Indoor gyms and keen skiers want to train the double-poling and diagonal strokes of cross-country skiing where there is no floor space for a machine. They need a wall-mounted air ski trainer. The user stands facing it, starts with the hands about 2 m above the floor, and pulls two handles down, together or in turn, against a caged fan. The resistance must rise with effort by itself, and the user must also be able to set a heavier or lighter basic load. A display shows time, strokes, pace and power, with no mains supply.

It hangs indoors on a solid wall with M8 anchors, and serves several people a day. Handles come off by hand for cleaning. The unit must lift off the wall without tools, but never by accident.

We are a small gym-equipment shop and expect to sell 1,000 a year. We can't pay for moulding tools for anything longer than 300 mm, and one fitter builds each unit with hand tools.

| Need | Target or limit |
|---|---|
| Pull on each handle | 300 N in use; 450 N without lasting bend |
| Length of pull | at least 2.0 m a side, each side alone |
| Return pull at the hand | 5 to 20 N |
| Lines of pull | 300 mm apart or less straight ahead; follow each hand 75° outward |
| Basic load | at least 10 settings that stay put |
| Fingers and fan | openings to ISO 13857, adults |
| Hand leaning on the cage | 150 N without touching the fan |
| Space at rest | 950 high, 800 wide, 400 mm deep |
| Mass on the wall | 25 kg |
| One set of ordinary batteries | at least 30 h |
| Works cost | 450 euros |

**Design reasoning**

**What a stroke asks of the machine**

A hard stroke is about 2 m/s with 300 N in each hand. Both hands can pull at once, so the drive and the wall see 600 N. Between strokes the fan must coast while each handle comes back by itself. The two sides therefore need separate cords, separate returns and separate one-way drives.

**Getting the fan fast enough**

Each cord winds on a spool at a mean radius of 43 mm, so 2 m/s turns the shaft at 2 / 0.043 = 47 rad/s, or 444 rpm. A fan on that shaft would be slow, and air drag grows with the square of speed. A smaller spool could replace gearing, but it would need a radius of 43 / 2.7 = 16 mm, and the one-way bearing inside is 40 mm across. I therefore use a ribbed belt from a 135 mm pulley to a 50 mm one. It steps up 2.7 times and gives about 1,200 rpm.

The fan is 450 mm across, with six steel blades 34 mm deep on a 2 mm disc. A 600 mm fan would add 75 mm at the top and bottom and take the 810 mm height to 960, over the limit.

**Two cords on one shaft**

Two shafts side by side would need a second belt and another pair of bearings, which would add cost. Both spools stand back to back on one C45 shaft, each on a bought 17 x 40 x 12 sprag bearing rated at 30 N m. At 450 N on the outer layer of cord the torque is 450 x 0.0465 = 21 N m.

The spools are glass-filled nylon. Their grooves hold three layers of 3 mm braided cord. A spiral spring in each spool winds the cord back. Six turns are preload and the full 2.4 m takes 8.9 more, out of 18.6, so the cord's knot ends the pull before the spring is wound solid.

**Letting the pull follow the hand**

Fixed outlets would drag the cord over an edge whenever the hand moved outward. Each cord therefore runs over two pulleys on a swivelling arm. It enters the arm through the hollow lower pivot pin, on the pivot's own axis, so swinging the arm doesn't change the cord's length. The pivots are 250 mm apart. The arms swing 90°, from straight ahead to sideways.

The depth limit caps the arm's length. With the arm ahead, the handle hangs 162 mm in front of the pivot and reaches 75 mm further when it is turned. That puts its end 362 mm from the wall.

**Carrying the load to the wall**

The frame is 20 x 20 x 2 mm steel tube welded to a 2 mm back plate. A cast frame would need costly tooling for 1,000 a year. With the arm ahead and 300 N in the hand, the cord pulls down 168 mm and 25 mm in front of the upright's axis. That is 58 N m on a section of 756 mm³, or 77 MPa, and 115 MPa at 450 N. With the arm halfway out it rises by about a quarter, still under the steel's 235 MPa; fatigue of the welds there must still be worked out.

Two 12 mm rods drop 19 mm into slots in a 4 mm wall bracket, and a sprung pin then locks the head in place. Two hands pulling straight down load the upper pair of wall bolts with 600 x 268 / 220 = 731 N between them. The head's weight and any pull toward the user must be added before M8 anchors are chosen.

**A load setting that doesn't wear**

A friction pad would wear, and its settings would drift. Instead, a lever swings three magnets across a 4 mm aluminium disc at a 2 mm gap. The steel fan disc on its far side closes the magnetic path. A sprung ball drops into one of 14 holes, 3.2° apart.

**Keeping fingers out**

A moulded cage would need a tool nearly 500 mm across, so the guards are welded wire. Rings of 2.5 mm wire at 8 mm pitch leave 5.5 mm gaps, and seven 5 mm spokes carry the front ones. An aluminium band closes the joint between the front and rear guards. At the bottom a moulded scale bridges the band's opening, with a 7.5 mm slit for the lever.

**Handles that come off**

Each handle is a 7 mm stainless rod bent into a stirrup, with a soft grip on an aluminium core. Four balls in a coupling hold its stud. The sleeve over them opens downward, so a handle that flies home throws it shut.

**The display**

Four AA cells feed the console. AAA cells of about 1,000 mAh would last only 23 h at the estimated 43 mA. A magnet on the large pulley closes a reed switch once a turn. The controller finds the drag from the way the fan slows between strokes, so it needs no sensor on the lever.

**How the pieces are made**

- Plates, lever, blades and discs are laser cut. Precise holes are drilled or reamed afterwards.
- Wire and rod are bent or rolled, and crossing wires are resistance welded.
- Hubs, housings, shafts and metal pulleys are turned, with each piece's mating seats cut in one chucking where possible.
- Spools, cord pulleys, centre ring, scale and console shells are moulded, all under 300 mm, with 1° of draft where the shape needs it. Bearing seats in the plastic are cut to size after moulding.
- Bearings, belt, spiral springs, cords, magnets, knobs, display and screws are bought in standard sizes.

**Order of assembly**

1. Weld and coat the frame, guards, arms and fan.
2. On the bench, build the shaft with its spools, springs and housings, and slide on the spool guard, which lines up both housings.
3. Set this unit in the back plate and bolt on the drive plate with the axle, idler and lever.
4. Fit the arms, thread the cords and preload the springs.
5. Fit the large pulley, hub and belt, then the brake disc, fan and dome.
6. Fit the band, scale, lever knob and front guard, then the console and handles.
7. Bolt the bracket to the wall and hang the head on it.

**Check against the brief**

- **Pull, 300 and 450 N: missed at the belt with both hands, otherwise to be tested.** The stirrup is the weak piece. I estimate 173 MPa at 300 N, so about 260 MPa at 450 N. Cold-drawn rod with a proof stress of 400 MPa bears that; annealed rod at 190 MPa would bend. The rod's temper must be checked on delivery, and its fatigue life calculated. With 300 N in both hands the belt falls short, as shown below.
- **Length of pull: met**, 2.4 m a side, each side alone.
- **Return pull: to be tested**, estimated at 10 to 17 N in the cord, less about 3 N for the handle's weight.
- **Lines of pull: met**, 250 mm apart and 90° of swing.
- **Settings: met in number**, 14. Their hold at full speed is to be tested.
- **Fingers: missed at the cage's corner.** The 5.5 mm ring gaps ask for 10 mm. The blades' corners leave just that, or 8 mm with the guard 3 mm off its axis, so they must be cut back. The lever's 7.5 mm slit asks for 20 mm and has 45 mm. At the centre, a gap of 11 mm between the fixed dome and the centre ring would fall short: the blades would begin 93 mm further out, where the standard asks for 100 mm, and the turning disc could be touched. The centre ring's bore is therefore 78 mm across, which leaves 39 - 36 = 3 mm round the dome, or 6 mm on one side if the welded guard sits 3 mm off the dome's axis. Up to 6 mm the standard asks for 10 mm, and the nearest turning parts are 14 mm behind the gap.
- **Leaning hand: to be tested.** The blades stand 9 mm behind the spokes, but only 5 mm from their bends, or 3 mm with the guard off centre, and I estimate that 150 N uses about 2 mm of that.
- **Space: met.** The unit is 810 mm high, or at most 818 with the console tilted. It is 724 mm wide with both arms out, and 362 mm deep.
- **Mass: met**, 22.7 kg.
- **Batteries: to be tested**, 2,000 mAh / 43 mA = 46 h.
- **Cost: not costed.** The single shaft and belt, the tube frame, the wire guards and the standard bought parts serve it. Quotes must be summed before release.
- **Hands at 2 m: met** with the fan's axis 1.85 m up, 147 mm below the grips.
- **Off by hand: met.** Sliding a sleeve down 4.5 mm frees a handle; pulling the lock's knob out 9 mm frees the head.
- **Display: not met yet.** Its circuit and software aren't in the model yet, and must be designed.
- **Resistance rising with effort: met** by the fan's square law.
- **One fitter with hand tools: to be tested** in a trial build.

One more trade-off is the belt. With 300 N in both hands it must carry 600 x 0.0465 / 0.0675 = 413 N. Set to 250 N a strand, it can carry 500 N at the very most, so slip in a hard start needs a test. At the usual limit of 4 to 1 between the strands of a ribbed belt, it carries only 300 N. It must be set to 413 x 5 / 6 = 344 N a strand, and its ribs, the axle and the bearings worked out for that; more ribs would need wider pulleys.

I haven't yet drawn the tighter belt drive or the cut-back blades in the model below. Both must be in it before I release it.

design.py (build123d, millimetres) builds the pieces and their assembly, and ends with product, the parts list, where each made piece names the folder of its shop programs. Its other words: bodies: what moves as one, the first standing still; joins: how the copies of a body hold; joints: a tree, each at 0 in the pose drawn; stops: copies that meet at the end of a range; couples: gears, screws, belts and cables; followers: pushed along until they touch; springs: their two ends; cables: drawn only; order: each copy with the way it comes from, and how far; show: about six seconds of the product at work; stands: false if it is held, hung or bolted down; mounted: what a wall, door or bench holds; carries: the load of its use; yearly: how many are made in a year; spec: the ratings, loads, sizes and flows of such a product. Part 1 of 3:

FILE: design.py
"""Wall-mounted ski trainer: two cords drive a caged fan with an eddy-current brake."""
from math import acos, asin, atan2, cos, degrees, dist, hypot, radians, sin, sqrt

from build123d import *

# Heights count from the fan's axis, depths (y) from the front guard's face.
AXIS_Z = 501.5  # above the console's lower edge
HOLE = {4: 4.5, 5: 5.5, 6: 6.6, 8: 9}  # clearance holes, ISO 273
PILOT = 2.3  # for 2.9 screws in ABS
DRAFT = 1

# Guards
WIRE, SPOKE_D, REAR_SPOKE_D, SPOKES, RING_PITCH = 2.5, 5, 5, 7, 8
SET_DOWN = 0.28  # how far crossing wires sink together in a resistance weld
FIRST_RING_R, CAGE_R, CAGE_CORNER, FACE_RINGS, SIDE_RINGS = 84, 240, 40, 23, 4
REAR_R, REAR_Y, REAR_RINGS, CUT_RINGS = 241, 90, 5, 2
GUARD_HUB_R, GUARD_HUB_BORE_R, GUARD_HUB_T, RING_SCREW_R, RING_SCREWS = 76, 58, 2, 66, (30, 150, 270)
CENTRE_RING_R, FUNNEL_R = 78, 39  # the funnel's end leaves 3 round the dome
BAND_R, BAND_W, BAND_GAP = 246, 30, 18.5
SCALE_R, SCALE_Y, SCALE_W, SCALE_WALL, SCALE_STEP, SCALE_SCREW_Y = 252, 74, 21, 3, 3.2, 82
SLIT_W = 7.5  # for the brake lever; ISO 13857 allows 8 at this distance from the blades
SCALE_SLOPE, SCALE_SCREW, SCALE_END = (18.5, 21), 23, 27  # degrees from the bottom
GUARD_POST_D, GUARD_POST_Y, GUARD_POSTS = 10, 52, (45, 135, 270 - SCALE_SCREW, 270 + SCALE_SCREW)  # the lower two take the scale's screws

TUBE, TUBE_WALL, TUBE_CORNER, FRAME_Y, UPRIGHT_BOTTOM, UPRIGHT_TOP = 20, 2, 2, 135, -190, 307
CROSS_Z, VENT_D = (190, -30, -180), 4
BACK_R, BACK_T, CABLE_Z, GROMMET_D = 243, 2, -130, 10
POST_D, POST_X, POST_TAP = 14, (33, 33, 75), 15
BRACKET_T, WALL_Y, ROD_D, ROD_Y, ROD_Z, HOOK_LIFT = 4, 235, 12, 203, (120, -80), 19
BRACKET_W, BRACKET_Z, BRACKET_H, WALL_BOLT_X, WALL_BOLT_Z = 260, (-105, 155), 52, 95, (-85, 135)
FLARE, FLARE_L, BRACKET_WINDOW = 25, 22, (200, 176)
LOCK_TIP_X, LOCK_KNOB_X, LOCK_NOSE, LOCK_BORE, LOCK_TRAVEL = 123, 221, 37, 60, 9
BARREL_D, LOCK_STEM_D, LOCK_SLOT, LOCK_COIL = 20, 8, 2, (11.6, 1.1)  # a coil: outside, wire
KNOB_D, KNOB_FLAT, KNOB_THREAD = 25, 10, 11  # DIN 319

# Arms: x runs out from the pivot
PIVOT_X, PIVOT_Y, SWING, FULL_SWING = 125, 110, {-1: 30, 1: 55}, 90
ARM_T, ARM_GAP, ARM_BOTTOM = 3, 19, 233
ROOT, TIP, NOSE, NOSE_D, LOBE_R = (17, 264), (126, 279), (148, 296), 14, 20
EYE_R, EYE_T, EYE_Z = 11, 12, (219, 295)
BLOCK_T, BLOCK_Z, BLOCK_NOSE, LUG_W, PIN_D, BUSH_D, BUSH_L = 10, (232, 283), 9, 5, 10, 12, 10
PULLEY_R, PULLEY_PITCH_R, PULLEY_W, CORD_D, SPACER_D, AXLE_HOLE = 19.5, 17, 16, 3, 10, 6.2
GUIDE_Z, GUIDE_W, GUIDE_GROOVE, GUIDE_BORE, GUIDE_POST_L, GUIDE_NOSE = -70, 9, 4, 16, 40, 1.5
KEEPER_GAP, GUIDE_GUARD = 1, (2, 25, 170)  # the guard: thickness, width, arc
PULLEY_SEAT_D, SPACER_SPIGOT_D, SPACER_SPIGOT_L = 18.92, 8.005, 2.8  # press fits on the bearing and, k6, in it
PULLEY_PLAY, SPACER_LEAD = 0.5, 0.5  # the play between the bare plates takes their powder coat and the blocks' scatter
SPACER_RELIEF_D, SPACER_RELIEF_W = 7.8, 1  # at the spigot's root, for the 0.3 corner of an ISO 15 698 bearing

# Couplings and handles
LINK_WIRE, LINK_R, LINK_STRAIGHT, LINK_LEAN, LINK_SEAT = 4, 6, 20, 38, 6.5
FORK_PIN_Z, FORK_TOP, FORK_FLOOR, FORK_SLOT = 26, 32, 19.5, 4.5
BALL_D, BALL_Z, BALL_R, BALLS, BALL_HOLE_DEPTH, SNAP_Z, LAND_FOOT, COLLAR_Z, SLEEVE_TRAVEL = 3.5, 13.3, 4.3, 4, 2.65, 16.5, 11.5, 1.5, 4.5
STUD_BORE, STUD_BORE_DEPTH, SLEEVE_COIL = 7, 17.6, (15.4, 0.9)
SLEEVE_D, SLEEVE_L, STUD_BALL_D, STUD_DROP = 19, 19, 17, 9
STIRRUP_D, STIRRUP_R, STIRRUP_X, SHOULDER_DROP, GRIP_DROP = 7, 10.5, 71, 31, 81
GRIP_L, GRIP_D, GRIP_FLARE_D, HANDLE_TURN = 121, 27, 32, {-1: 12, 1: 7}
CORE_D, CORE_L, CORE_NECK_D, CORE_TAP, CORE_GROOVE_D, CORE_GROOVES = 18, 124, 12, 17, 16, ((-34, -30), (30, 34))
STIRRUP_SEAT, FLAT_L, FLAT_END = STIRRUP_D + 0.1, 15, 7

# Fan
FAN_R, DISC_R, DISC_T, DISC_Y, BLADES, BLADE_AT = 225, 197, 2, 35, 6, 21
BLADE_ROOT_R, BLADE_W, BLADE_T, BLADE_Y = 140, 34, 1.5, 32
DOME_R, DOME_Y, DOME_SKIRT, TOMMY_D = 36, 18, 12, 12
HUB_Y, HUB_L, HUB_SPIGOT_D, HUB_FLANGE_D, HUB_SCREW_R, HUB_SCREWS, HUB_SPACER = 31, 40, 48, 76, 31, 6, (22, 17.5)

# Drive and brake
B6203, B6200, B6002, B626, B698 = (17, 24.4, 40, 12), (10, 16.4, 30, 9), (15, 20.4, 32, 9), (6, 10.2, 19, 6), (8, 11.5, 19, 6)  # ISO 15: bore, inner ring, outside, width
PLATE_Y, PLATE_T, SHAFT_Z, KEY_W, END_FLOAT = 75, 4, 122, 5, 1
SMALL_D, LARGE_D, BELT_Y, RIBS, RIB_PITCH, RIB_DEPTH, RIM_W = 50, 135, 62, 6, 2.34, 2, 15  # ISO 9982 section PJ
BELT_T, IDLER, IDLER_SLOT, IDLER_FOOT_D = 1.6, (34, 37), (31, 50), 24  # the idler presses on the slack strand
SPOOL_R, SPOOL_FLANGE_R, SPOOL_CUP_R, SPOOL_DECK, SPOOL_L, CORD_R, CORD_TRAVEL = 39, 52, 48, 14, 26.2, 43, 2400
CUP_WALL, KNOT_HOLE = 3, 3.5
SPOOL_Z, SPOOL_LIP, CLIP_GROOVE_D, CLIP_GROOVE_W = 0.5, 1, 16.2, 1.1  # the groove: DIN 471
HOUSING_D, HOUSING_T, HOUSING_SPIGOT_D, HOUSING_SCREW_R, HOUSING_SCREWS = 98, 5.5, 40, 32, (60, 180, 300)
REAR_HOUSING_D, SPOOL_GUARD_D, SPOOL_GUARD_ARC, SPOOL_GUARD_SILL, SPOOL_GUARD_LIP = 108, 112, 250, 16, 4.5
ARBOR_D, ARBOR_BORE, ARBOR_L, ARBOR_SLOT, STRIP_T, STRIP_W, CUP_SLOT = 26, 18, 12, 3, 0.5, 12, 2.5
BRAKE_R, BRAKE_T, AIR_GAP, MAGNET_D, MAGNET_T = 110, 4, 2, 15, 10
MAGNETS = ((-30, -35), (-43, -22), (-60, -32))  # poles alternate; they cross the disc's rim in turn, and the last is over it only at the top level
LEVER_Z, LEVER_T, DETENT_R, DETENT_D, LEVELS, LEVEL_STEP, LEVEL = -70, 4, 110, 4, 14, 3.2, 11
LEVER_ROD_D, LEVER_ROD_R, LEVER_ROD_Y, LEVER_KNOB_R, SENSOR_R = 6, 145, 84, 206, 58
STAY_D, STAY_R, STAY_WASHER, PLUNGER_GAP = 10, 90, (20, 10.5, 2), 0.5

# Console: x to the right, y up its face, z out of it
STEM_D, STEM_WALL, STEM_TOP, STEM_DROP, STEM_BEND, STEM_R, STEM_REACH, STEM_TAIL, STEM_SCREW = 30, 2, -263, 62, 30, 90, 102, 16, 10
CASE_W, CASE_H, CASE_CORNER, SHELL_DEPTH, WALL, TILT = 205, 125, 8, 10, 2.2, 17
WINDOW_X, WINDOW_W, WINDOW_H, KEY_X, KEY_PITCH, KEY_D, KEYS = -17.5, 134, 66, 80, 22.5, 18, 5
FACE_T, FACE_MARGIN, PANE_T, PANE_LAP = 0.5, 4, 0.5, 3
BOARD_W, BOARD_H, BOARD_CORNER, BOARD_T, BOARD_Z = 196, 117, 4, 1.6, -9
CASE_SCREWS = [(x, y) for x in (-92, 58) for y in (-50, 50)]
HINGE_Y, HINGE_H, YOKE_T, YOKE_SPAN, YOKE_SCREWS, CASE_CABLE = 37.5, 23, 3, (-82, 20), (-74, 3), (32, -20)
SADDLE_D, SADDLE_T = 25, 2.5
CELLS_AT, CELL_PITCH, COVER_SCREW, LEAD_HOLE = (-57, -6), 15, 39, (-57, -36.5)
SUPPLY_AT, SENSOR_PLUG_AT, PLUG_PITCH, BEEPER_AT, LEAD_D = (-72, -49), (19, -49), 2, (40, -46), 3
LEAD_SLOT, LEAD_JOINT, DISPLAY_PITCH, DISPLAY_HOLE = (7, 5), (42, -4), 2.54, 1

# Places that follow from the sizes
SPOKE_Y, REAR_SPOKE_R = (WIRE + SPOKE_D) / 2 - SET_DOWN, REAR_R - (WIRE + REAR_SPOKE_D) / 2 + SET_DOWN
BACK_Y, FRAME_FACE_Y = FRAME_Y + TUBE / 2, FRAME_Y - TUBE / 2
CHEEK_X, GUIDE_X = PIVOT_X + TUBE / 2, PIVOT_X - PULLEY_PITCH_R
SPOOLS_Y, SPOOLS_HALF = (PLATE_Y + PLATE_T + BACK_Y) / 2, (BACK_Y - PLATE_Y - PLATE_T) / 2
SEAT_Z = SPOOLS_HALF - 4  # where the front bearing begins; the rear one stands END_FLOAT off its housing's shoulder
GROOVE_Y = {s: SPOOLS_Y - s * (SPOOL_Z + SPOOL_DECK / 2) for s in (-1, 1)}  # each guide pulley lies in the plane of its spool's groove
CUP_R = SPOOL_CUP_R + CUP_WALL
SHAFT_END = (BELT_Y - RIM_W / 2 + 0.5 - SPOOLS_Y, SEAT_Z + END_FLOAT + B6002[3] - 0.3)
BRAKE_Y = DISC_Y + DISC_T + BRAKE_T
LEVER_Y = BRAKE_Y + AIR_GAP + MAGNET_T
LEVER_SWING = (LEVELS - 1) * LEVEL_STEP / 2
LEVER_AT, LEVER_STOP = LEVER_SWING - (LEVEL - 1) * LEVEL_STEP, LEVER_SWING + 0.5
POSTS = [(s * x, z) for x, z in zip(POST_X, CROSS_Z) for s in (-1, 1)]
PULLEY_UNIT_W = ARM_GAP - PULLEY_PLAY
SPACER_L = (PULLEY_UNIT_W - B698[3]) / 2
YOKE_W = STEM_D + 2 * (SADDLE_T + YOKE_T)
KEY_PLACES = [(KEY_X, (k - (KEYS - 1) / 2) * KEY_PITCH) for k in range(KEYS)]
DISPLAY_PINS = [(WINDOW_X + (k - 2.5) * DISPLAY_PITCH, -WINDOW_H / 2) for k in range(6)]
FLAT_T, FLAT_W, FLAT_RUN = 0.4 * STIRRUP_D, 1.96 * STIRRUP_D, 1.2 * STIRRUP_D
CORE_END = STIRRUP_X - FLAT_T / 2
UP = (Align.CENTER, Align.CENTER, Align.MIN)


def polar(r, angle):
    return r * cos(radians(angle)), r * sin(radians(angle))


def ring_place(k):
    """Radius and depth of the front guard's ring k: across the face, round the corner, along the side."""
    flat, corner = CAGE_R - CAGE_CORNER, radians(90) * CAGE_CORNER
    past = FIRST_RING_R + k * RING_PITCH - flat
    turn = min(max(past, 0), corner) / CAGE_CORNER
    return flat + min(past, 0) + CAGE_CORNER * sin(turn), CAGE_CORNER * (1 - cos(turn)) + max(past - corner, 0)


RIM_Y = ring_place(FACE_RINGS + SIDE_RINGS - 1)[1]
BAND_Y = (RIM_Y + REAR_Y) / 2
GUARD_POST_R = CAGE_R - (WIRE + GUARD_POST_D) / 2 + SET_DOWN
BAND_PLAY = 0.25  # takes the powder coat on the band and on the guards
BAND_BORE_R, BAND_LAP_R = GUARD_POST_R + GUARD_POST_D / 2 + BAND_PLAY, REAR_R + WIRE / 2 + BAND_PLAY
SPOKE_ANGLES = [90 + k * 360 / SPOKES for k in range(SPOKES)]
REAR_SPOKE_ANGLES = SPOKE_ANGLES + [64, 116]  # two more carry the ends of the top arcs
TOP_ARC = 2 * degrees(asin((PIVOT_X - TUBE / 2 - 0.6) / REAR_R))
CUT_ARC = 360 - 2 * degrees(asin((CHEEK_X + 0.7) / REAR_R))
LINK_TOP = Vector(NOSE) + Vector(polar(NOSE_D / 2 + LINK_R + LINK_WIRE / 2, LINK_SEAT - 90))
LINK_FOOT = LINK_TOP + Vector(polar(LINK_STRAIGHT, LINK_LEAN - 90))
RIB_PLACES = [(k - (RIBS - 1) / 2) * RIB_PITCH for k in range(RIBS)]

SPOKE_PATH = [(62, 0, SPOKE_Y), (CAGE_R - SPOKE_Y, 0, SPOKE_Y), (CAGE_R - SPOKE_Y, 0, RIM_Y + WIRE / 2)]
STIRRUP_PATH = [(s * x, 0, -z) for s in (-1, 1) for x, z in [(15, 0), (STIRRUP_X, SHOULDER_DROP), (STIRRUP_X, GRIP_DROP + FLAT_END)][::s]]
LEVER_ROD_PATH = [(0, -LEVER_ROD_R, LEVER_T), (0, -LEVER_ROD_R, LEVER_Y + LEVER_T - LEVER_ROD_Y), (0, KNOB_FLAT - KNOB_THREAD - LEVER_KNOB_R, LEVER_Y + LEVER_T - LEVER_ROD_Y)]
STEM_WAY = Vector(0, -sin(radians(STEM_BEND)), -cos(radians(STEM_BEND)))
STEM_HINGE = Vector(0, 0, -STEM_DROP) + STEM_WAY * STEM_REACH
STEM_PATH = [(0, 0, 0), (0, 0, -STEM_DROP), tuple(STEM_HINGE + STEM_WAY * STEM_TAIL)]
BAND_SECTION = [(r, s * y) for s in (1, -1) for r, y in [
    (BAND_R, 7), (BAND_R - 0.6, 11.5), (BAND_R - 2.2, BAND_W / 2), (BAND_LAP_R, BAND_W / 2), (BAND_LAP_R, REAR_Y - BAND_Y - WIRE / 2),
    (BAND_BORE_R, REAR_Y - BAND_Y - WIRE / 2)][::s]]


def half(*points):
    """A half section through (radius, z) points, to revolve about z."""
    return Face(Wire.make_polygon([(r, 0, z) for r, z in points]))


def wire_path(points, radius):
    with BuildLine() as path:
        FilletPolyline(*points, radius=radius)
    return path.wire()


def round_section(path, d, wall=0):
    with BuildSketch(Plane(path @ 0, z_dir=path % 0)) as section:
        Circle(d / 2)
        if wall:
            Circle(d / 2 - wall, mode=Mode.SUBTRACT)
    return section.sketch


def holes(d, places):
    """Round holes in the sketch being drawn."""
    with Locations(*places):
        Circle(d / 2, mode=Mode.SUBTRACT)


def bore(d, depth, mouth=(0, 0, 0), way=(0, 0, 1), point=False):
    """A hole in the part being built, with the drill's point if it is blind."""
    cone = [(0, depth + 0.3 * d)] if point else [(0, depth)]
    add(Plane(mouth, z_dir=way) * Solid.revolve(half((0, 0), (d / 2, 0), (d / 2, depth), *cone), 360, Axis.Z), mode=Mode.SUBTRACT)


def belt_grooves(d, middle):
    """Poly-V grooves of 40 degrees, ISO 9982 PJ."""
    for z in RIB_PLACES:
        root, top = 0.25, 0.25 + RIB_DEPTH * 0.364
        revolve(half((d / 2, middle + z - top), (d / 2 - RIB_DEPTH, middle + z - root), (d / 2 - RIB_DEPTH, middle + z + root), (d / 2, middle + z + top)), mode=Mode.SUBTRACT)


def channel(width, t, side):
    """A bent channel with its base on z = 0 and an inside radius of t; side is its outline in y and z."""
    with BuildPart() as part:
        with BuildSketch(Plane.XZ):
            with Locations((0, 100)):
                RectangleRounded(width, 200, 2 * t)
                RectangleRounded(width - 2 * t, 200 - 2 * t, t, mode=Mode.SUBTRACT)
        extrude(amount=300, both=True)
        extrude(side, amount=width, both=True, mode=Mode.INTERSECT)
    return part.part


def tray(w, h, depth, corner, edge):
    """A drafted, round-edged block on z = 0: the outside or the hollow of a moulded shell."""
    with BuildPart() as part:
        with BuildSketch():
            RectangleRounded(w, h, corner)
        extrude(amount=depth, taper=DRAFT)
        fillet(part.edges().group_by(Axis.Z)[-1], edge)
    return part.part


def boss(d, places, root, tip, mode=Mode.ADD):
    """Drafted bosses, d across at their tip."""
    for x, y in places:
        add(Solid.make_cone(d / 2, d / 2 + abs(root - tip) * sin(radians(DRAFT)), abs(root - tip), Plane((x, y, tip), z_dir=(0, 0, root - tip))), mode=mode)


def make_sleeve(d, inside, length, edge=0):
    """Spacers, washers and bearing rings."""
    with BuildPart() as part:
        Cylinder(d / 2, length, align=UP)
        if inside:
            bore(inside, length)
        if edge:
            chamfer([e for e in part.edges().filter_by(GeomType.CIRCLE) if e.radius > d / 2 - 0.01], edge)
    return part.part


def make_coil(d, wire, fitted):
    return make_sleeve(d, d - 2 * wire, fitted)


# ---------------------------------------------------------------- guards
def make_ring(r, arc=360):
    with BuildPart() as part:
        with BuildSketch(Plane.XZ):
            with Locations((r, 0)):
                Circle(WIRE / 2)
        revolve(axis=Axis.Z, revolution_arc=arc)
    return part.part


def make_face_ring(number):
    return make_ring(ring_place(number - 1)[0])


def make_spoke():
    path = wire_path(SPOKE_PATH, CAGE_CORNER - SPOKE_Y)
    with BuildPart() as part:
        sweep(round_section(path, SPOKE_D), path)
    return part.part


def make_rear_spoke():
    return make_sleeve(REAR_SPOKE_D, 0, BACK_Y + BACK_T - REAR_Y + WIRE / 2)


def make_guard_hub():
    with BuildPart() as part:
        with BuildSketch():
            Circle(GUARD_HUB_R)
            Circle(GUARD_HUB_BORE_R, mode=Mode.SUBTRACT)
            holes(3.2, [polar(RING_SCREW_R, a) for a in RING_SCREWS])
        extrude(amount=GUARD_HUB_T)
    return part.part


def make_post(d, length, thread):
    with BuildPart() as part:
        Cylinder(d / 2, length, align=UP)
        bore(thread, POST_TAP, (0, 0, length), (0, 0, -1))
    return part.part


def make_guard_post():
    with BuildPart() as part:
        add(make_post(GUARD_POST_D, BACK_Y - GUARD_POST_Y, 5))
        bore(4, GUARD_POST_D, (-GUARD_POST_D / 2, 0, SCALE_SCREW_Y - GUARD_POST_Y), (1, 0, 0))
    return part.part


CENTRE_RING_FACE = [(CENTRE_RING_R, -0.8), (CENTRE_RING_R - 0.1, 2), (76, 3.8), (71.5, 3.8), (70.5, 5), (67, 5), (66.3, 4.4), (63.7, 4.4), (63, 5), (59, 5),
                    (56, 2.5), (55.5, -1.5), (52.5, -3), (FUNNEL_R, -18)]
CENTRE_RING_BACK = [(FUNNEL_R + 2.6, -18), (54, -4.5), (57.3, -2.8), (58, 1.5), (59.6, 2.8), (69.5, 2.8), (70.5, 1.8), (75.2, 1.8), (75.8, 1.2), (76, -0.8)]


def make_centre_ring():
    screws, foot = [polar(RING_SCREW_R, a) for a in RING_SCREWS], -SPOKE_Y - SPOKE_D / 2
    with BuildPart() as part:
        revolve(half(*CENTRE_RING_FACE, *CENTRE_RING_BACK))
        boss(6, screws, 3, foot)
        for x, y in screws:
            bore(PILOT, 8.1, (x, y, foot))
    return part.part


def make_rim_band():
    """An extruded hoop, open at the bottom where the scale bridges it."""
    with BuildPart() as part:
        revolve(half(*BAND_SECTION).rotate(Axis.Z, BAND_GAP - 90), revolution_arc=360 - 2 * BAND_GAP)
        for s in (-1, 1):
            bore(HOLE[5], 10, (*polar(BAND_R + 1, s * SCALE_SCREW - 90), BAND_Y - SCALE_SCREW_Y), (*polar(-1, s * SCALE_SCREW - 90), 0))
    return part.part


def scale_outline(z, outer, end):
    """The scale seen from the front: a low foot at each end, a raised middle."""
    spot = lambda r, a: (*polar(r, a - 90), z)
    foot, (top, toe) = outer - SCALE_STEP, SCALE_SLOPE
    with BuildLine() as line:
        for s in (-1, 1):
            ThreePointArc(spot(outer, 0), spot(outer, s * top / 2), spot(outer, s * top))
            Line(spot(outer, s * top), spot(foot, s * toe))
            ThreePointArc(spot(foot, s * toe), spot(foot, s * SCALE_SCREW), spot(foot, s * end))
            Line(spot(foot, s * end), spot(0, 0))
    return line.wire()


def scale_body(inset, end):
    """The scale's outside (inset 0) or its hollow, drafted toward the rear."""
    lean = (SCALE_W - inset) * sin(radians(DRAFT))
    return Solid.make_loft([scale_outline(z, SCALE_R - inset + out, end + out / 4) for z, out in ((-inset, -lean), (-SCALE_W, 0))], ruled=True)


def scale_seat():
    return Solid.make_cone(BAND_R + 0.25, BAND_R - 0.02, SCALE_W, Plane.XY.offset(-SCALE_W))


def lever_reach(angle, r):
    """Where the lever's rod, set at this angle, crosses a circle about the fan's axis."""
    length = LEVER_Z * cos(radians(angle)) + sqrt(r * r - (LEVER_Z * sin(radians(angle))) ** 2)
    return length * sin(radians(angle)), LEVER_Z - length * cos(radians(angle))


def scale_hollow():
    return scale_body(SCALE_WALL, SCALE_END + 1)

def scale_slit():
    """The lever's slit is closed on all sides; its ends are the stops."""
    ends = [Vector(0, LEVER_Z) + Vector(polar(r, s * LEVER_STOP - 90)) + Vector(polar(s * LEVER_ROD_D / 2, s * LEVER_STOP)) for s in (-1, 1) for r in (170, 300)[::-s]]
    with BuildPart() as part:
        with BuildSketch(Plane.XY.offset(SCALE_Y - LEVER_ROD_Y)):
            Polygon(*ends, align=None)
        extrude(amount=SLIT_W / 2, both=True)
    return part.part

def make_scale(drilled=True):
    with BuildPart() as part:
        add(scale_body(0, SCALE_END))
        add(scale_hollow(), mode=Mode.SUBTRACT)
        add(scale_seat(), mode=Mode.SUBTRACT)
        add(scale_slit(), mode=Mode.SUBTRACT)
        with BuildSketch():  # one tick a level
            for k in range(LEVELS):
                angle = k * LEVEL_STEP - LEVER_SWING
                with Locations(Pos(*lever_reach(angle, SCALE_R - 3.2)) * Rot(0, 0, angle)):
                    Rectangle(1.6, 3.6)
        extrude(amount=-0.5, mode=Mode.SUBTRACT)
        for s in (-1, 1) if drilled else ():
            bore(HOLE[4], 10, (*polar(SCALE_R, s * SCALE_SCREW - 90), SCALE_Y - SCALE_SCREW_Y), (*polar(-1, s * SCALE_SCREW - 90), 0))
    return part.part


# ---------------------------------------------------------------- frame
def square_tube(length):
    with BuildPart() as part:
        with BuildSketch():
            RectangleRounded(TUBE, TUBE, TUBE_CORNER)
            Rectangle(TUBE - 2 * TUBE_WALL, TUBE - 2 * TUBE_WALL, mode=Mode.SUBTRACT)
        extrude(amount=length)
    return part.part


UPRIGHT_L, UPRIGHT_MITRE, CROSS_L = UPRIGHT_TOP - UPRIGHT_BOTTOM - 4, 25, 2 * PIVOT_X - TUBE


def make_upright():
    with BuildPart() as part:
        add(square_tube(UPRIGHT_L + TUBE))
        split(bisect_by=Plane((0, 0, UPRIGHT_L), z_dir=(0, *polar(1, 90 - UPRIGHT_MITRE))), keep=Keep.BOTTOM)
    return part.part


def make_cross_tube():
    with BuildPart() as part:
        add(square_tube(CROSS_L))
        bore(VENT_D, TUBE_WALL, (TUBE / 2, 0, CROSS_L / 2), (-1, 0, 0))  # vents it for welding
    return part.part


def housing_holes(play, screw_hole):
    holes(HOUSING_SPIGOT_D + play, [(0, SHAFT_Z)])
    holes(screw_hole, [Vector(0, SHAFT_Z) + Vector(polar(HOUSING_SCREW_R, a)) for a in HOUSING_SCREWS])


def make_back_plate():
    with BuildPart() as part:
        with BuildSketch():
            Circle(BACK_R)
            housing_holes(2, 6)  # the spool guard places the rear housing; this play takes up the welded frame's scatter
            holes(POST_D + 0.2, [(s * GUIDE_X, GUIDE_Z) for s in (-1, 1)])
            holes(HOLE[5], [polar(GUARD_POST_R, a) for a in GUARD_POSTS])
            holes(GROMMET_D, [(0, CABLE_Z)])
            holes(REAR_SPOKE_D + 0.1, [polar(REAR_SPOKE_R, a) for a in REAR_SPOKE_ANGLES])
        extrude(amount=BACK_T)
    return part.part


def make_cheek():
    root, foot = BACK_Y + BACK_T, ROD_Z[1] - 25
    with BuildPart() as part:
        with BuildSketch() as outline:
            Polygon((root, foot - 30), (WALL_Y - 10, foot), (WALL_Y - 10, 165), (202, 181), (169, 193), (165, 210), (root, 210), align=None)
            fillet([v for v in outline.vertices() if v.X > root + 1], 6)
            holes(ROD_D + 0.3, [(ROD_Y, z) for z in (*ROD_Z, 0)])
            holes(6, [(176, 180), (194, 176)])
        extrude(amount=BRACKET_T)
    return part.part


def make_hanger_rod():
    return make_sleeve(ROD_D, 0, 2 * CHEEK_X)


def make_plate_post():
    return make_post(POST_D, FRAME_FACE_Y - PLATE_Y - PLATE_T, 6)


def make_pivot_eye():
    with BuildPart() as part:
        with BuildSketch():
            Circle(EYE_R)
            Rectangle(14, FRAME_FACE_Y - PIVOT_Y, align=(Align.CENTER, Align.MIN))
            holes(PIN_D, [(0, 0)])
        extrude(amount=EYE_T)
        bore(5, EYE_R, (0, -EYE_R, EYE_T / 2), (0, 1, 0))
    return part.part


SOCKET_L, SOCKET_SPIGOT, SOCKET_SPIGOT_D, SOCKET_BORE = 105, 28, STEM_D - 2 * STEM_WALL - 0.5, 14


def make_console_socket():
    r, spigot = STEM_D / 2, SOCKET_SPIGOT_D / 2
    with BuildPart() as part:
        revolve(half((SOCKET_BORE / 2, -SOCKET_SPIGOT), (spigot - 1, -SOCKET_SPIGOT), (spigot, 1 - SOCKET_SPIGOT), (spigot, 0), (r - 0.5, 0), (r, 0.5), (r, SOCKET_L), (SOCKET_BORE / 2, SOCKET_L)))
        bore(5, STEM_D, (-r, 0, -STEM_SCREW), (1, 0, 0))
    return part.part


def make_wall_bracket(flare=FLARE, flare_l=FLARE_L):
    """The flanges' edges are bent inward: they lead the cheeks on, and push the lock pin back."""
    slot, hook, side, (inward, out) = ROD_D + 0.4, WALL_Y - ROD_Y, (BRACKET_W - BRACKET_T) / 2, polar(flare_l, 90 - flare)
    flange = [(side, BRACKET_T / 2), *[(side, BRACKET_H)] * bool(flare), (side - inward, BRACKET_H + out)]
    with BuildPart() as part:
        with BuildSketch(Plane.XZ.offset(-BRACKET_Z[1])):
            with BuildLine():
                FilletPolyline(*[(s * x, z) for s in (-1, 1) for x, z in flange[::s]], radius=1.5 * BRACKET_T)
            trace(line_width=BRACKET_T)
        extrude(amount=BRACKET_Z[1] - BRACKET_Z[0], dir=(0, -1, 0))
        with BuildSketch(Plane.YZ):
            for z in ROD_Z:
                SlotCenterPoint((z + 0.2 + HOOK_LIFT / 2, hook), (z + 0.2, hook), slot)
                with Locations((z + HOOK_LIFT, hook)):
                    Rectangle(slot + 2, BRACKET_H, align=(Align.CENTER, Align.MIN))
            with Locations((0, hook)):
                Circle(ROD_D / 2 + 0.5)
        extrude(amount=BRACKET_W, both=True, mode=Mode.SUBTRACT)
        fillet([e for e in part.edges() if e.center().Z > BRACKET_H + out - 0.1 and abs(e.length - BRACKET_T) < 0.01], 3)
        with BuildSketch():
            with Locations((0, sum(BRACKET_Z) / 2)):
                RectangleRounded(*BRACKET_WINDOW, 15)
            with Locations(*[(s * WALL_BOLT_X, z) for s in (-1, 1) for z in WALL_BOLT_Z]):
                Circle(HOLE[8] / 2)
        extrude(amount=BRACKET_T, mode=Mode.SUBTRACT)
    return part.part


BARREL_L, LOCK_L = LOCK_KNOB_X - CHEEK_X, LOCK_KNOB_X - LOCK_TIP_X
LOCK_SPRING_L = CHEEK_X + LOCK_BORE - LOCK_TIP_X - LOCK_NOSE
LOCK_STOP, LOCK_GUIDE_D = LOCK_NOSE + LOCK_SPRING_L - LOCK_TRAVEL, 9


def make_lock_barrel():
    with BuildPart() as part:
        add(make_sleeve(BARREL_D, LOCK_STEM_D + 0.3, BARREL_L, 0.5))
        bore(ROD_D + 0.3, LOCK_BORE)
    return part.part


def make_lock_pin():
    """A screwdriver in the slot holds it while the knob is tightened."""
    r, guide, stem = ROD_D / 2, LOCK_GUIDE_D / 2, LOCK_STEM_D / 2
    with BuildPart() as part:
        revolve(half((0, 0), (r - 1.5, 0), (r, 1.5), (r, LOCK_NOSE), (guide, LOCK_NOSE), (guide, LOCK_STOP), (stem, LOCK_STOP), (stem, LOCK_L), (2.3, LOCK_L), (2.3, LOCK_L + 2),
                     (3, LOCK_L + 2), (3, LOCK_L + 9.3), (2.3, LOCK_L + 10), (0, LOCK_L + 10)))
        Box(ROD_D, LOCK_SLOT, LOCK_SLOT, align=UP, mode=Mode.SUBTRACT)
    return part.part


# ---------------------------------------------------------------- arms
def make_arm_plate(outer):
    """The outer plate is notched for the blocks' lugs."""
    crest = (NOSE[0], NOSE[1] + 7)
    with BuildPart() as part:
        with BuildSketch():
            with BuildLine():
                Polyline((-2, 289), (-2, ARM_BOTTOM), (22, ARM_BOTTOM))
                ThreePointArc((22, ARM_BOTTOM), (68, 256), (112, 269))
                Polyline((112, 269), (142, 280), (143, 290), (NOSE[0], NOSE[1] - 7))
                ThreePointArc((NOSE[0], NOSE[1] - 7), (NOSE[0] + 7, NOSE[1]), crest)
                ThreePointArc(crest, (82, 303), (-2, 289))
            make_face()
            with Locations(TIP):
                Circle(LOBE_R)
            holes(HOLE[6], [ROOT, TIP, NOSE])
            for z in (BLOCK_Z[0], BLOCK_Z[1] + BLOCK_T) if outer else ():
                with Locations((BLOCK_NOSE - LUG_W / 2, z)):
                    Rectangle(LUG_W + 0.4, 2 * BLOCK_T + 0.4, mode=Mode.SUBTRACT)
        extrude(amount=ARM_T)
    return part.part


def make_arm_block():
    """Its ear meets the upright when the arm points straight ahead, its lug when the arm points sideways."""
    r, reach = ARM_GAP / 2, FRAME_FACE_Y - PIVOT_Y
    with BuildPart() as part:
        with BuildSketch():
            Circle(r)
            Rectangle(BLOCK_NOSE, ARM_GAP, align=(Align.MIN, Align.CENTER))
            with Locations((0, r)):
                Rectangle(reach, 6, align=(Align.MAX, Align.MAX))
            with Locations((BLOCK_NOSE, 0)):
                Rectangle(LUG_W, reach, align=(Align.MAX, Align.MAX))
            holes(BUSH_D, [(0, 0)])
        extrude(amount=BLOCK_T)
    return part.part


PIN_L, PIN_BORE, PIN_MOUTH, PIN_PLAY, PIN_HEAD = EYE_Z[1] + EYE_T - BLOCK_Z[1], 4.2, 6, 0.04, (14, 1.5)


def make_pivot_pin():
    """Stands head up, and is clamped in its eye by a screw. The cord runs up its bore, which keeps it on the pivot's axis."""
    r, inside, mouth, (head, high) = (PIN_D - PIN_PLAY) / 2, PIN_BORE / 2, PIN_MOUTH / 2, PIN_HEAD
    with BuildPart() as part:
        revolve(half((mouth, 0), (r - 0.6, 0), (r, 0.6), (r, PIN_L), (head / 2, PIN_L), (head / 2, PIN_L + high), (inside, PIN_L + high), (inside, mouth - inside)))
    return part.part


PULLEY_GROOVE = [(PULLEY_R, 7), (PULLEY_PITCH_R + 0.3, 2.2), (PULLEY_PITCH_R - CORD_D / 2, 0.8)]


def make_cord_pulley(stock=0):
    """Its 698 bearing is pressed in against a shoulder. Stock, with draft, is left in the seat for boring."""
    seat, side, w = PULLEY_SEAT_D / 2, B698[3] / 2, PULLEY_W / 2
    hub = side + 1.2
    upper = [*PULLEY_GROOVE[::-1], (PULLEY_R, w), (17, w), (15, 3.2), (13.5, 1.2), (11.7, 1.2), (11.5, hub)]
    with BuildPart() as part:
        revolve(half(*upper, (8, hub), (8, side), (seat - 1.5 * stock, side), (seat - stock, 0.5 + stock - hub), (seat + 0.5, -hub), *[(r, -z) for r, z in upper[::-1]]))
    return part.part


def make_pulley_spacer():
    """Its spigot is pressed into the bearing's bore, so the pulley slides between the plates as one unit, led in by the chamfer.
    The unit floats on its screw, whose locknut is only run up to the plate."""
    with BuildPart() as part:
        Cylinder(SPACER_D / 2, SPACER_L, align=UP)
        Cylinder(SPACER_SPIGOT_D / 2, SPACER_L + SPACER_SPIGOT_L, align=UP)
        chamfer(part.edges().group_by(Axis.Z)[-1], 0.3)
        chamfer(part.edges().group_by(Axis.Z)[0], SPACER_LEAD)
        add(Pos(0, 0, SPACER_L) * make_sleeve(SPACER_D, SPACER_RELIEF_D, SPACER_RELIEF_W), mode=Mode.SUBTRACT)
        bore(AXLE_HOLE, SPACER_L + SPACER_SPIGOT_L)
    return part.part


def make_guide_pulley():
    """Its 626 bearing is pressed in against a shoulder."""
    with BuildPart() as part:
        Cylinder(PULLEY_R, GUIDE_W)
        with BuildSketch(Plane.XZ):
            with Locations((PULLEY_PITCH_R - CORD_D / 2, 0)):
                SlotOverall(10, GUIDE_GROOVE, align=(Align.MIN, Align.CENTER))
        revolve(axis=Axis.Z, mode=Mode.SUBTRACT)
        bore(GUIDE_BORE, GUIDE_W, (0, 0, -GUIDE_W / 2))
        bore(B626[2] - 0.01, GUIDE_W, (0, 0, -B626[3] / 2))
    return part.part


def make_cord_guard(rim, t, width, arc):
    """A hoop of flat bar, nearer to the rim than the cord is thick."""
    inside = rim + KEEPER_GAP
    with BuildPart() as part:
        revolve(half((inside, 0), (inside + t, 0), (inside + t, width), (inside, width)), revolution_arc=arc)
    return part.part


def make_guide_post():
    """Its nose bears on the inner ring of a guide pulley's bearing."""
    with BuildPart() as part:
        Cylinder(POST_D / 2, GUIDE_POST_L - GUIDE_NOSE, align=UP)
        Cylinder(SPACER_D / 2, GUIDE_POST_L, align=UP)
        bore(6, POST_TAP, (0, 0, GUIDE_POST_L), (0, 0, -1))
    return part.part


def make_nose_post():
    """Stands less than half a cord off the tip pulley's rim; the link seats between the two. Tapped M6 right through."""
    return make_sleeve(NOSE_D, 6, ARM_GAP, 0.4)


# ---------------------------------------------------------------- couplings and handles
def make_link():
    """Its ends are butt welded."""
    path = SlotCenterToCenter(LINK_STRAIGHT, 2 * LINK_R).wire()
    with BuildPart() as part:
        sweep(round_section(path, LINK_WIRE), path)
    return part.part


def make_coupling_blank():
    stop = LAND_FOOT - SLEEVE_TRAVEL
    with BuildPart() as part:
        revolve(half((0, 0), (7.7, 0), (7.7, COLLAR_Z), (6.7, COLLAR_Z), (6.7, stop), (6, stop), (6, SNAP_Z - 0.5), (5.5, SNAP_Z - 0.5), (5.5, SNAP_Z + 0.5), (6, SNAP_Z + 0.5),
                     (6, FORK_TOP), (0, FORK_TOP)))
        fillet(part.edges().group_by(Axis.Z)[-1], 3)
        bore(STUD_BORE, STUD_BORE_DEPTH)
    return part.part


def make_coupling_body():
    with BuildPart() as part:
        add(make_coupling_blank())
        with Locations((0, 0, FORK_FLOOR)):
            Box(20, FORK_SLOT, 20, align=UP, mode=Mode.SUBTRACT)
        bore(4, 20, (0, -10, FORK_PIN_Z), (0, 1, 0))
        for a in range(0, 360, 360 // BALLS):  # the drill's point leaves lips that keep the balls in when the handle is off
            bore(BALL_D + 0.1, BALL_HOLE_DEPTH, (*polar(6, a), BALL_Z), (*polar(-1, a), 0), point=True)
    return part.part


LAND_TOP = SNAP_Z + 0.1 - sqrt(0.5)


def make_coupling_sleeve():
    """The cone above its land pushes the balls in, and seats on the snap ring. It opens downward, so a handle that flies home throws it shut."""
    r = SLEEVE_D / 2
    with BuildPart() as part:
        revolve(half((7.9, 0), (r - 0.6, 0), (r, 0.6), (r, SLEEVE_L - 0.6), (r - 0.6, SLEEVE_L), (7.3, SLEEVE_L), (7.3, LAND_TOP + 1.2), (6.1, LAND_TOP), (6.1, LAND_FOOT), (7.9, LAND_FOOT)))
    return part.part


STUD_D, STUD_TOP, STUD_GROOVE_R, STUD_LEAD = STUD_BORE - 0.1, STUD_DROP + BALL_Z + 4, 2, 0.8


def make_ball_stud():
    with BuildPart() as part:
        Sphere(STUD_BALL_D / 2)
        Cylinder(STUD_D / 2, STUD_TOP, align=UP)
        chamfer(part.edges().group_by(Axis.Z)[-1], STUD_LEAD)
        with Locations((0, 0, STUD_DROP + BALL_Z)):
            Torus(BALL_R + 0.2, STUD_GROOVE_R, mode=Mode.SUBTRACT)
        bore(STIRRUP_SEAT, 20, (0, -10, 0), (0, 1, 0))
        bore(4, STUD_BALL_D / 2, way=(1, 0, 0))  # for a set screw
    return part.part


def make_stirrup():
    """One cold-drawn rod (EN 10088-3, proof stress 400 MPa), bent with the ball stud already on it."""
    # its ends are hammered flat and screwed to the grip's core
    foot = STIRRUP_PATH[0][2]
    flat, leg = foot + FLAT_L, foot + FLAT_L + FLAT_RUN
    path = wire_path([(x, y, max(z, leg)) for x, y, z in STIRRUP_PATH], STIRRUP_R)
    with BuildPart() as part:
        sweep(round_section(path, STIRRUP_D), path)
        for x in (-STIRRUP_X, STIRRUP_X):
            with BuildSketch(Plane((x, 0, leg))):
                Circle(STIRRUP_D / 2)
            with BuildSketch(Plane((x, 0, flat))) as end:
                Rectangle(FLAT_T, FLAT_W)
            loft()
            with Locations((x, 0, foot)):
                Box(FLAT_T, FLAT_W, FLAT_L, align=UP)
        bore(HOLE[5], 4 * STIRRUP_X, (-2 * STIRRUP_X, 0, -GRIP_DROP), (1, 0, 0))
    return part.part


def core_keys():
    """The grooves in the core, which the grip fills."""
    return [Solid.revolve(half((CORE_GROOVE_D / 2, a), (CORE_D / 2, a), (CORE_D / 2, b), (CORE_GROOVE_D / 2, b)), 360, Axis.Z) for a, b in CORE_GROOVES]


def make_grip_core(tapped=True):
    with BuildPart() as part:
        add(Pos(0, 0, -CORE_L / 2) * make_sleeve(CORE_D, 0, CORE_L, 1))
        Cylinder(CORE_NECK_D / 2, 2 * CORE_END)
        for s in (-1, 1) if tapped else ():
            bore(5, CORE_TAP, (0, 0, s * CORE_END), (0, 0, -s))
        add(core_keys(), mode=Mode.SUBTRACT)
    return part.part


def make_grip():
    end, r, flare = GRIP_L / 2, GRIP_D / 2, GRIP_FLARE_D / 2
    with BuildPart() as part:
        with BuildSketch(Plane.XZ):
            with BuildLine():
                ThreePointArc((r - 1, 13 - end), (r, 0), (r - 1, end - 13))
                for s in (-1, 1):
                    ThreePointArc((r - 1, s * (end - 13)), (r - 0.2, s * (end - 9)), (flare - 0.8, s * (end - 6)))
                    ThreePointArc((flare - 0.8, s * (end - 6)), (flare, s * (end - 4.2)), (flare - 0.8, s * (end - 2.4)))
                    Polyline((flare - 0.8, s * (end - 2.4)), (r - 1.5, s * end), (CORE_D / 2, s * end), (CORE_D / 2, 0))
            make_face()
        revolve(axis=Axis.Z)
        add(core_keys())
    return part.part


# ---------------------------------------------------------------- fan and brake
SEAM_LINES = [(polar(BLADE_ROOT_R, a), polar(DISC_R - 1, a)) for a in range(15, 360, 30)]


def fan_centre(r):
    Circle(r)
    Circle(HUB_SPIGOT_D / 2 + 0.1, mode=Mode.SUBTRACT)
    holes(HOLE[5], [polar(HUB_SCREW_R, k * 360 / HUB_SCREWS) for k in range(HUB_SCREWS)])


def make_fan_disc():
    with BuildPart() as part:
        with BuildSketch():
            fan_centre(DISC_R)
            with PolarLocations(BLADE_ROOT_R, BLADES):
                Rectangle(DISC_R, BLADE_T + 0.2, align=(Align.MIN, Align.CENTER), mode=Mode.SUBTRACT)
            holes(3, [polar(r, (k + 0.5) * 360 / BLADES) for k in range(BLADES) for r in (168, 192)])  # for balancing weights
        extrude(amount=DISC_T)
        with BuildSketch(Plane.XY.offset(DISC_T)):
            with Locations(*[Pos((Vector(a) + Vector(b)) / 2) * Rot(0, 0, degrees(atan2(a[1], a[0]))) for a, b in SEAM_LINES]):
                Rectangle(dist(*SEAM_LINES[0]), 0.4)
        extrude(amount=-0.3, mode=Mode.SUBTRACT)
    return part.part


def make_blade():
    with BuildPart() as part:
        with BuildSketch() as outline:
            Rectangle(FAN_R - BLADE_ROOT_R, BLADE_W, align=(Align.MIN, Align.CENTER))
            fillet(outline.vertices().group_by(Axis.X)[-1], 16)
            fillet(outline.vertices().group_by(Axis.X)[0], 2)
        extrude(amount=BLADE_T)
    return part.part


def make_brake_disc():
    with BuildPart() as part:
        with BuildSketch():
            fan_centre(BRAKE_R)
        extrude(amount=BRAKE_T)
    return part.part

HUB_FLANGE = (BRAKE_Y - HUB_Y, BRAKE_Y - HUB_Y + 8)

def make_fan_hub():
    (front, rear), spigot, flange, rim = HUB_FLANGE, HUB_SPIGOT_D / 2, HUB_FLANGE_D / 2, SMALL_D / 2
    with BuildPart() as part:
        revolve(half((17.5, 0), (spigot - 0.5, 0), (spigot, 0.5), (spigot, front), (flange - 0.5, front), (flange, front + 0.5), (flange, rear - 0.5), (flange - 0.5, rear),
                     (rim, rear), (rim, HUB_L - 0.5), (rim - 0.5, HUB_L), (17.5, HUB_L)))
        for z in (0, HUB_L - B6203[3]):  # N7 seats for two 6203 bearings
            bore(B6203[2] - 0.02, B6203[3], (0, 0, z))
        belt_grooves(SMALL_D, BELT_Y - HUB_Y)
        for k in range(HUB_SCREWS):
            bore(5, rear - front, (*polar(HUB_SCREW_R, k * 360 / HUB_SCREWS), front))
    return part.part


def make_hub_spacer():
    return make_sleeve(*HUB_SPACER, HUB_L - 2 * B6203[3])


AXLE_FRONT, AXLE_FOOT, AXLE_REAR = -22, PLATE_Y - HUB_Y, PLATE_Y - HUB_Y + 23
AXLE_SEAT_D, AXLE_RELIEF_D, AXLE_RELIEFS = B6203[0] - 0.01, 9.5, ((-2.5, 0.5), (AXLE_FOOT, AXLE_FOOT + 3))
AXLE_COLLAR_D, AXLE_COLLAR_T, AXLE_FLATS = 31, 3, 27


def make_fan_axle(stock=0):
    """A spanner on the collar's flats holds it while its nuts are tightened. Stock is left on the bearings' seat for grinding."""
    seat, relief, ((a, b), (c, d)) = AXLE_SEAT_D / 2 + stock, AXLE_RELIEF_D / 2, AXLE_RELIEFS
    with BuildPart() as part:
        revolve(half((0, AXLE_FRONT), (relief, AXLE_FRONT), (6, AXLE_FRONT + 1.25), (6, a), (relief, a), (relief, b), (8, b), (seat, b + 0.5), (seat, HUB_L),
                     (11.5, HUB_L), (11.5, c - AXLE_COLLAR_T), (AXLE_COLLAR_D / 2, c - AXLE_COLLAR_T), (AXLE_COLLAR_D / 2, c), (relief, c), (relief, d), (6, d),
                     (6, AXLE_REAR - 1.25), (relief, AXLE_REAR), (0, AXLE_REAR)))
        Box(2 * AXLE_COLLAR_D, AXLE_FLATS, 2 * AXLE_REAR, mode=Mode.INTERSECT)
    return part.part


DOME_FLOOR, DOME_THREAD = DOME_Y - HUB_Y + 8.5, 16
DOME_HOLE = Vector(cos(radians(27)), -0.17, sin(radians(27))).normalized()


def make_dome():
    """Locks the axle nut; the side hole takes a tommy bar."""
    with BuildPart() as part:
        with BuildSketch(Plane.XZ):
            with BuildLine():
                Polyline((0, DOME_R), (0, -DOME_SKIRT), (DOME_R, -DOME_SKIRT), (DOME_R, 0))
                CenterArc((0, 0), DOME_R, 0, 90)
            make_face()
        revolve(axis=Axis.Z)
        bore(64, DOME_SKIRT + DOME_FLOOR, (0, 0, -DOME_SKIRT))
        bore(12, DOME_THREAD, (0, 0, DOME_FLOOR))
        bore(TOMMY_D, TOMMY_D, DOME_HOLE * DOME_R, -DOME_HOLE, point=True)
    return part.part


LEVER_HUB_D, LEVER_SPIGOT_D, LEVER_BORE, LEVER_HUB = 22, 16, 10.1, (PLATE_Y - 24.85 - LEVER_Y - LEVER_T, PLATE_Y - 0.1 - LEVER_Y - LEVER_T)


def make_brake_lever():
    with BuildPart() as part:
        with BuildSketch() as outline:
            quadrant = [(18, 30 - DETENT_R), (50, 15 - DETENT_R), (44, -7 - DETENT_R), (11, -16 - DETENT_R), (9, -LEVER_ROD_R - 10)]
            Polygon((18, 18), (-18, 18), (-72, -22), (-72, -45), (-18, -48), *[(-x, y) for x, y in quadrant], *quadrant[::-1], align=None)
            fillet(outline.vertices(), 6)
            holes(LEVER_SPIGOT_D + 0.2, [(0, 0)])
            holes(LEVER_ROD_D + 0.2, [(0, -LEVER_ROD_R)])
            holes(STAY_D + 0.2, [(0, -STAY_R)])
            holes(DETENT_D, [polar(DETENT_R, k * LEVEL_STEP - LEVER_SWING - 90) for k in range(LEVELS)])
        extrude(amount=LEVER_T)
    return part.part


def make_lever_hub():
    with BuildPart() as part:
        revolve(half((0, LEVER_HUB[0]), (LEVER_SPIGOT_D / 2, LEVER_HUB[0]), (LEVER_SPIGOT_D / 2, 0), (LEVER_HUB_D / 2, 0), (LEVER_HUB_D / 2, LEVER_HUB[1]), (0, LEVER_HUB[1])))
        bore(LEVER_BORE, LEVER_HUB[1] - LEVER_HUB[0], (0, 0, LEVER_HUB[0]))
    return part.part


STAY_L = PLATE_Y + PLATE_T + STAY_WASHER[2] + 0.1 - LEVER_Y


def make_lever_stay():
    """Passes through a slot of the drive plate; its washer, behind the plate, holds the lever against the plunger's ball."""
    return make_post(STAY_D, STAY_L, 6)


def make_lever_rod():
    """Its end bears on the floor of the knob's thread."""
    path = wire_path(LEVER_ROD_PATH, 2 * LEVER_ROD_D)
    with BuildPart() as part:
        sweep(round_section(path, LEVER_ROD_D), path)
    return part.part


# ---------------------------------------------------------------- drive
PLATE_TAPS = {(0, LEVER_Z): 8, (0, SHAFT_Z - SENSOR_R): 8, (0, LEVER_Z - DETENT_R): 10}


def make_drive_plate():
    side, wing, top, foot = POST_X[0] + 12, POST_X[2] + 12, CROSS_Z[0] + 12, CROSS_Z[2] - 12
    edge = [(wing, foot), (wing, foot + 24), (side, foot + 65), (side, top)]
    lobe = [(side, IDLER[1] - 35), (IDLER_SLOT[1] + 18, IDLER[1] - 16), (IDLER_SLOT[1] + 18, IDLER[1] + 16), (side, IDLER[1] + 35)]
    with BuildPart() as part:
        with BuildSketch() as outline:
            Polygon(*edge[:3], *lobe, edge[3], *[(-x, z) for x, z in edge[::-1]], align=None)
            fillet(outline.vertices(), 8)
            housing_holes(0.3, HOLE[4])
            holes(HOLE[6], POSTS)
            holes(12.2, [(0, 0)])
            for place, thread in PLATE_TAPS.items():
                holes(thread, [place])
            with Locations((sum(IDLER_SLOT) / 2, IDLER[1])):
                SlotCenterToCenter(IDLER_SLOT[1] - IDLER_SLOT[0], 10.5, mode=Mode.SUBTRACT)
            SlotArc(Edge.make_circle(STAY_R, Plane((0, LEVER_Z, 0)), 268 - LEVER_SWING, 272 + LEVER_SWING), STAY_D + 1, mode=Mode.SUBTRACT)
        extrude(amount=PLATE_T)
    return part.part


IDLER_SPACER_L, IDLER_NOSE, IDLER_BORE = PLATE_Y - BELT_Y - B6200[3], 1, 10.2


def make_idler_spacer():
    """Its foot bridges the slot, and its nose bears on the inner ring."""
    with BuildPart() as part:
        Cylinder(IDLER_FOOT_D / 2, IDLER_SPACER_L - IDLER_NOSE, align=UP)
        Cylinder(8, IDLER_SPACER_L, align=UP)
        bore(IDLER_BORE, IDLER_SPACER_L)
    return part.part


def make_bearing_housing(fit=-0.02, flange=HOUSING_D - 0.04):
    """Carries a 6002 bearing in an N7 seat; its slotted arbor holds the spiral spring's inner end, and its flange covers the spring."""
    seat, top = SPOOLS_HALF - SEAT_Z, HOUSING_T + ARBOR_L
    rim, spigot, ring, foot = flange / 2, HOUSING_SPIGOT_D / 2, (B6002[2] + fit) / 2, seat - B6002[3]
    with BuildPart() as part:
        revolve(half((ARBOR_BORE / 2, seat), (ring, seat), (ring, foot + 0.5), (ring + 0.3, foot), (spigot - 0.5, foot), (spigot, foot + 0.5), (spigot, 0), (rim, 0), (rim, HOUSING_T), (ARBOR_D / 2, HOUSING_T),
                     (ARBOR_D / 2, top - 2.5), (ARBOR_D / 2 - 1.5, top), (ARBOR_BORE / 2, top)))
        bore(23, 0.6, (0, 0, seat))
        with Locations((ARBOR_D / 2, 0, HOUSING_T)):
            Box(ARBOR_D / 2, ARBOR_SLOT, ARBOR_L, align=UP, mode=Mode.SUBTRACT)
        for a in HOUSING_SCREWS:
            bore(4, HOUSING_T, (*polar(HOUSING_SCREW_R, a), 0))
    return part.part


def make_rear_housing():
    """Its H7 seat lets the bearing float; its flange is a light press fit in the spool guard."""
    return make_bearing_housing(fit=0.02, flange=REAR_HOUSING_D + 0.08)


SPOOL_GUARD_ENDS = (0.5, 2 * SPOOLS_HALF - 0.5)  # from the back plate


def make_spool_guard():
    """Keeps the cords on the spools, and pilots both housings by their flanges, so the shaft's bearings lie in line. Cords and sensor pass its window."""
    (foot, top), outside, inside = SPOOL_GUARD_ENDS, SPOOL_GUARD_D / 2, SPOOL_FLANGE_R + KEEPER_GAP
    seat, pilot, lip = REAR_HOUSING_D / 2, HOUSING_D / 2, top - SPOOL_GUARD_LIP
    with BuildPart() as part:
        revolve(half((seat + 0.5, foot), (outside, foot), (outside, top), (pilot, top), (pilot, lip + 0.5), (pilot + 0.5, lip), (inside, lip), (inside, HOUSING_T), (seat, HOUSING_T), (seat, foot + 0.5)))
        window = half((0, SPOOL_GUARD_SILL), (outside + 1, SPOOL_GUARD_SILL), (outside + 1, top), (0, top))
        revolve(window.rotate(Axis.Z, SPOOL_GUARD_ARC), revolution_arc=360 - SPOOL_GUARD_ARC, mode=Mode.SUBTRACT)
    return part.part


COLLAR, SHAFT_TAP = SPOOL_Z + SPOOL_LIP, 14
CLIP_GROOVE = (COLLAR + B6203[3], COLLAR + B6203[3] + CLIP_GROOVE_W)
CLUTCH_SEAT_D, JOURNAL_D, PULLEY_KEY_L = B6203[0] + 0.01, B6002[0] + 0.01, 16  # k6
KEYS_ON_SHAFT = [(0, 25, B6203[0] / 2 - 3.9), (SHAFT_END[0] + 6.5, 24, B6002[0] / 2 - 3)]  # DIN 6885 seats: middle, length, floor; the pulley's runs out at the end
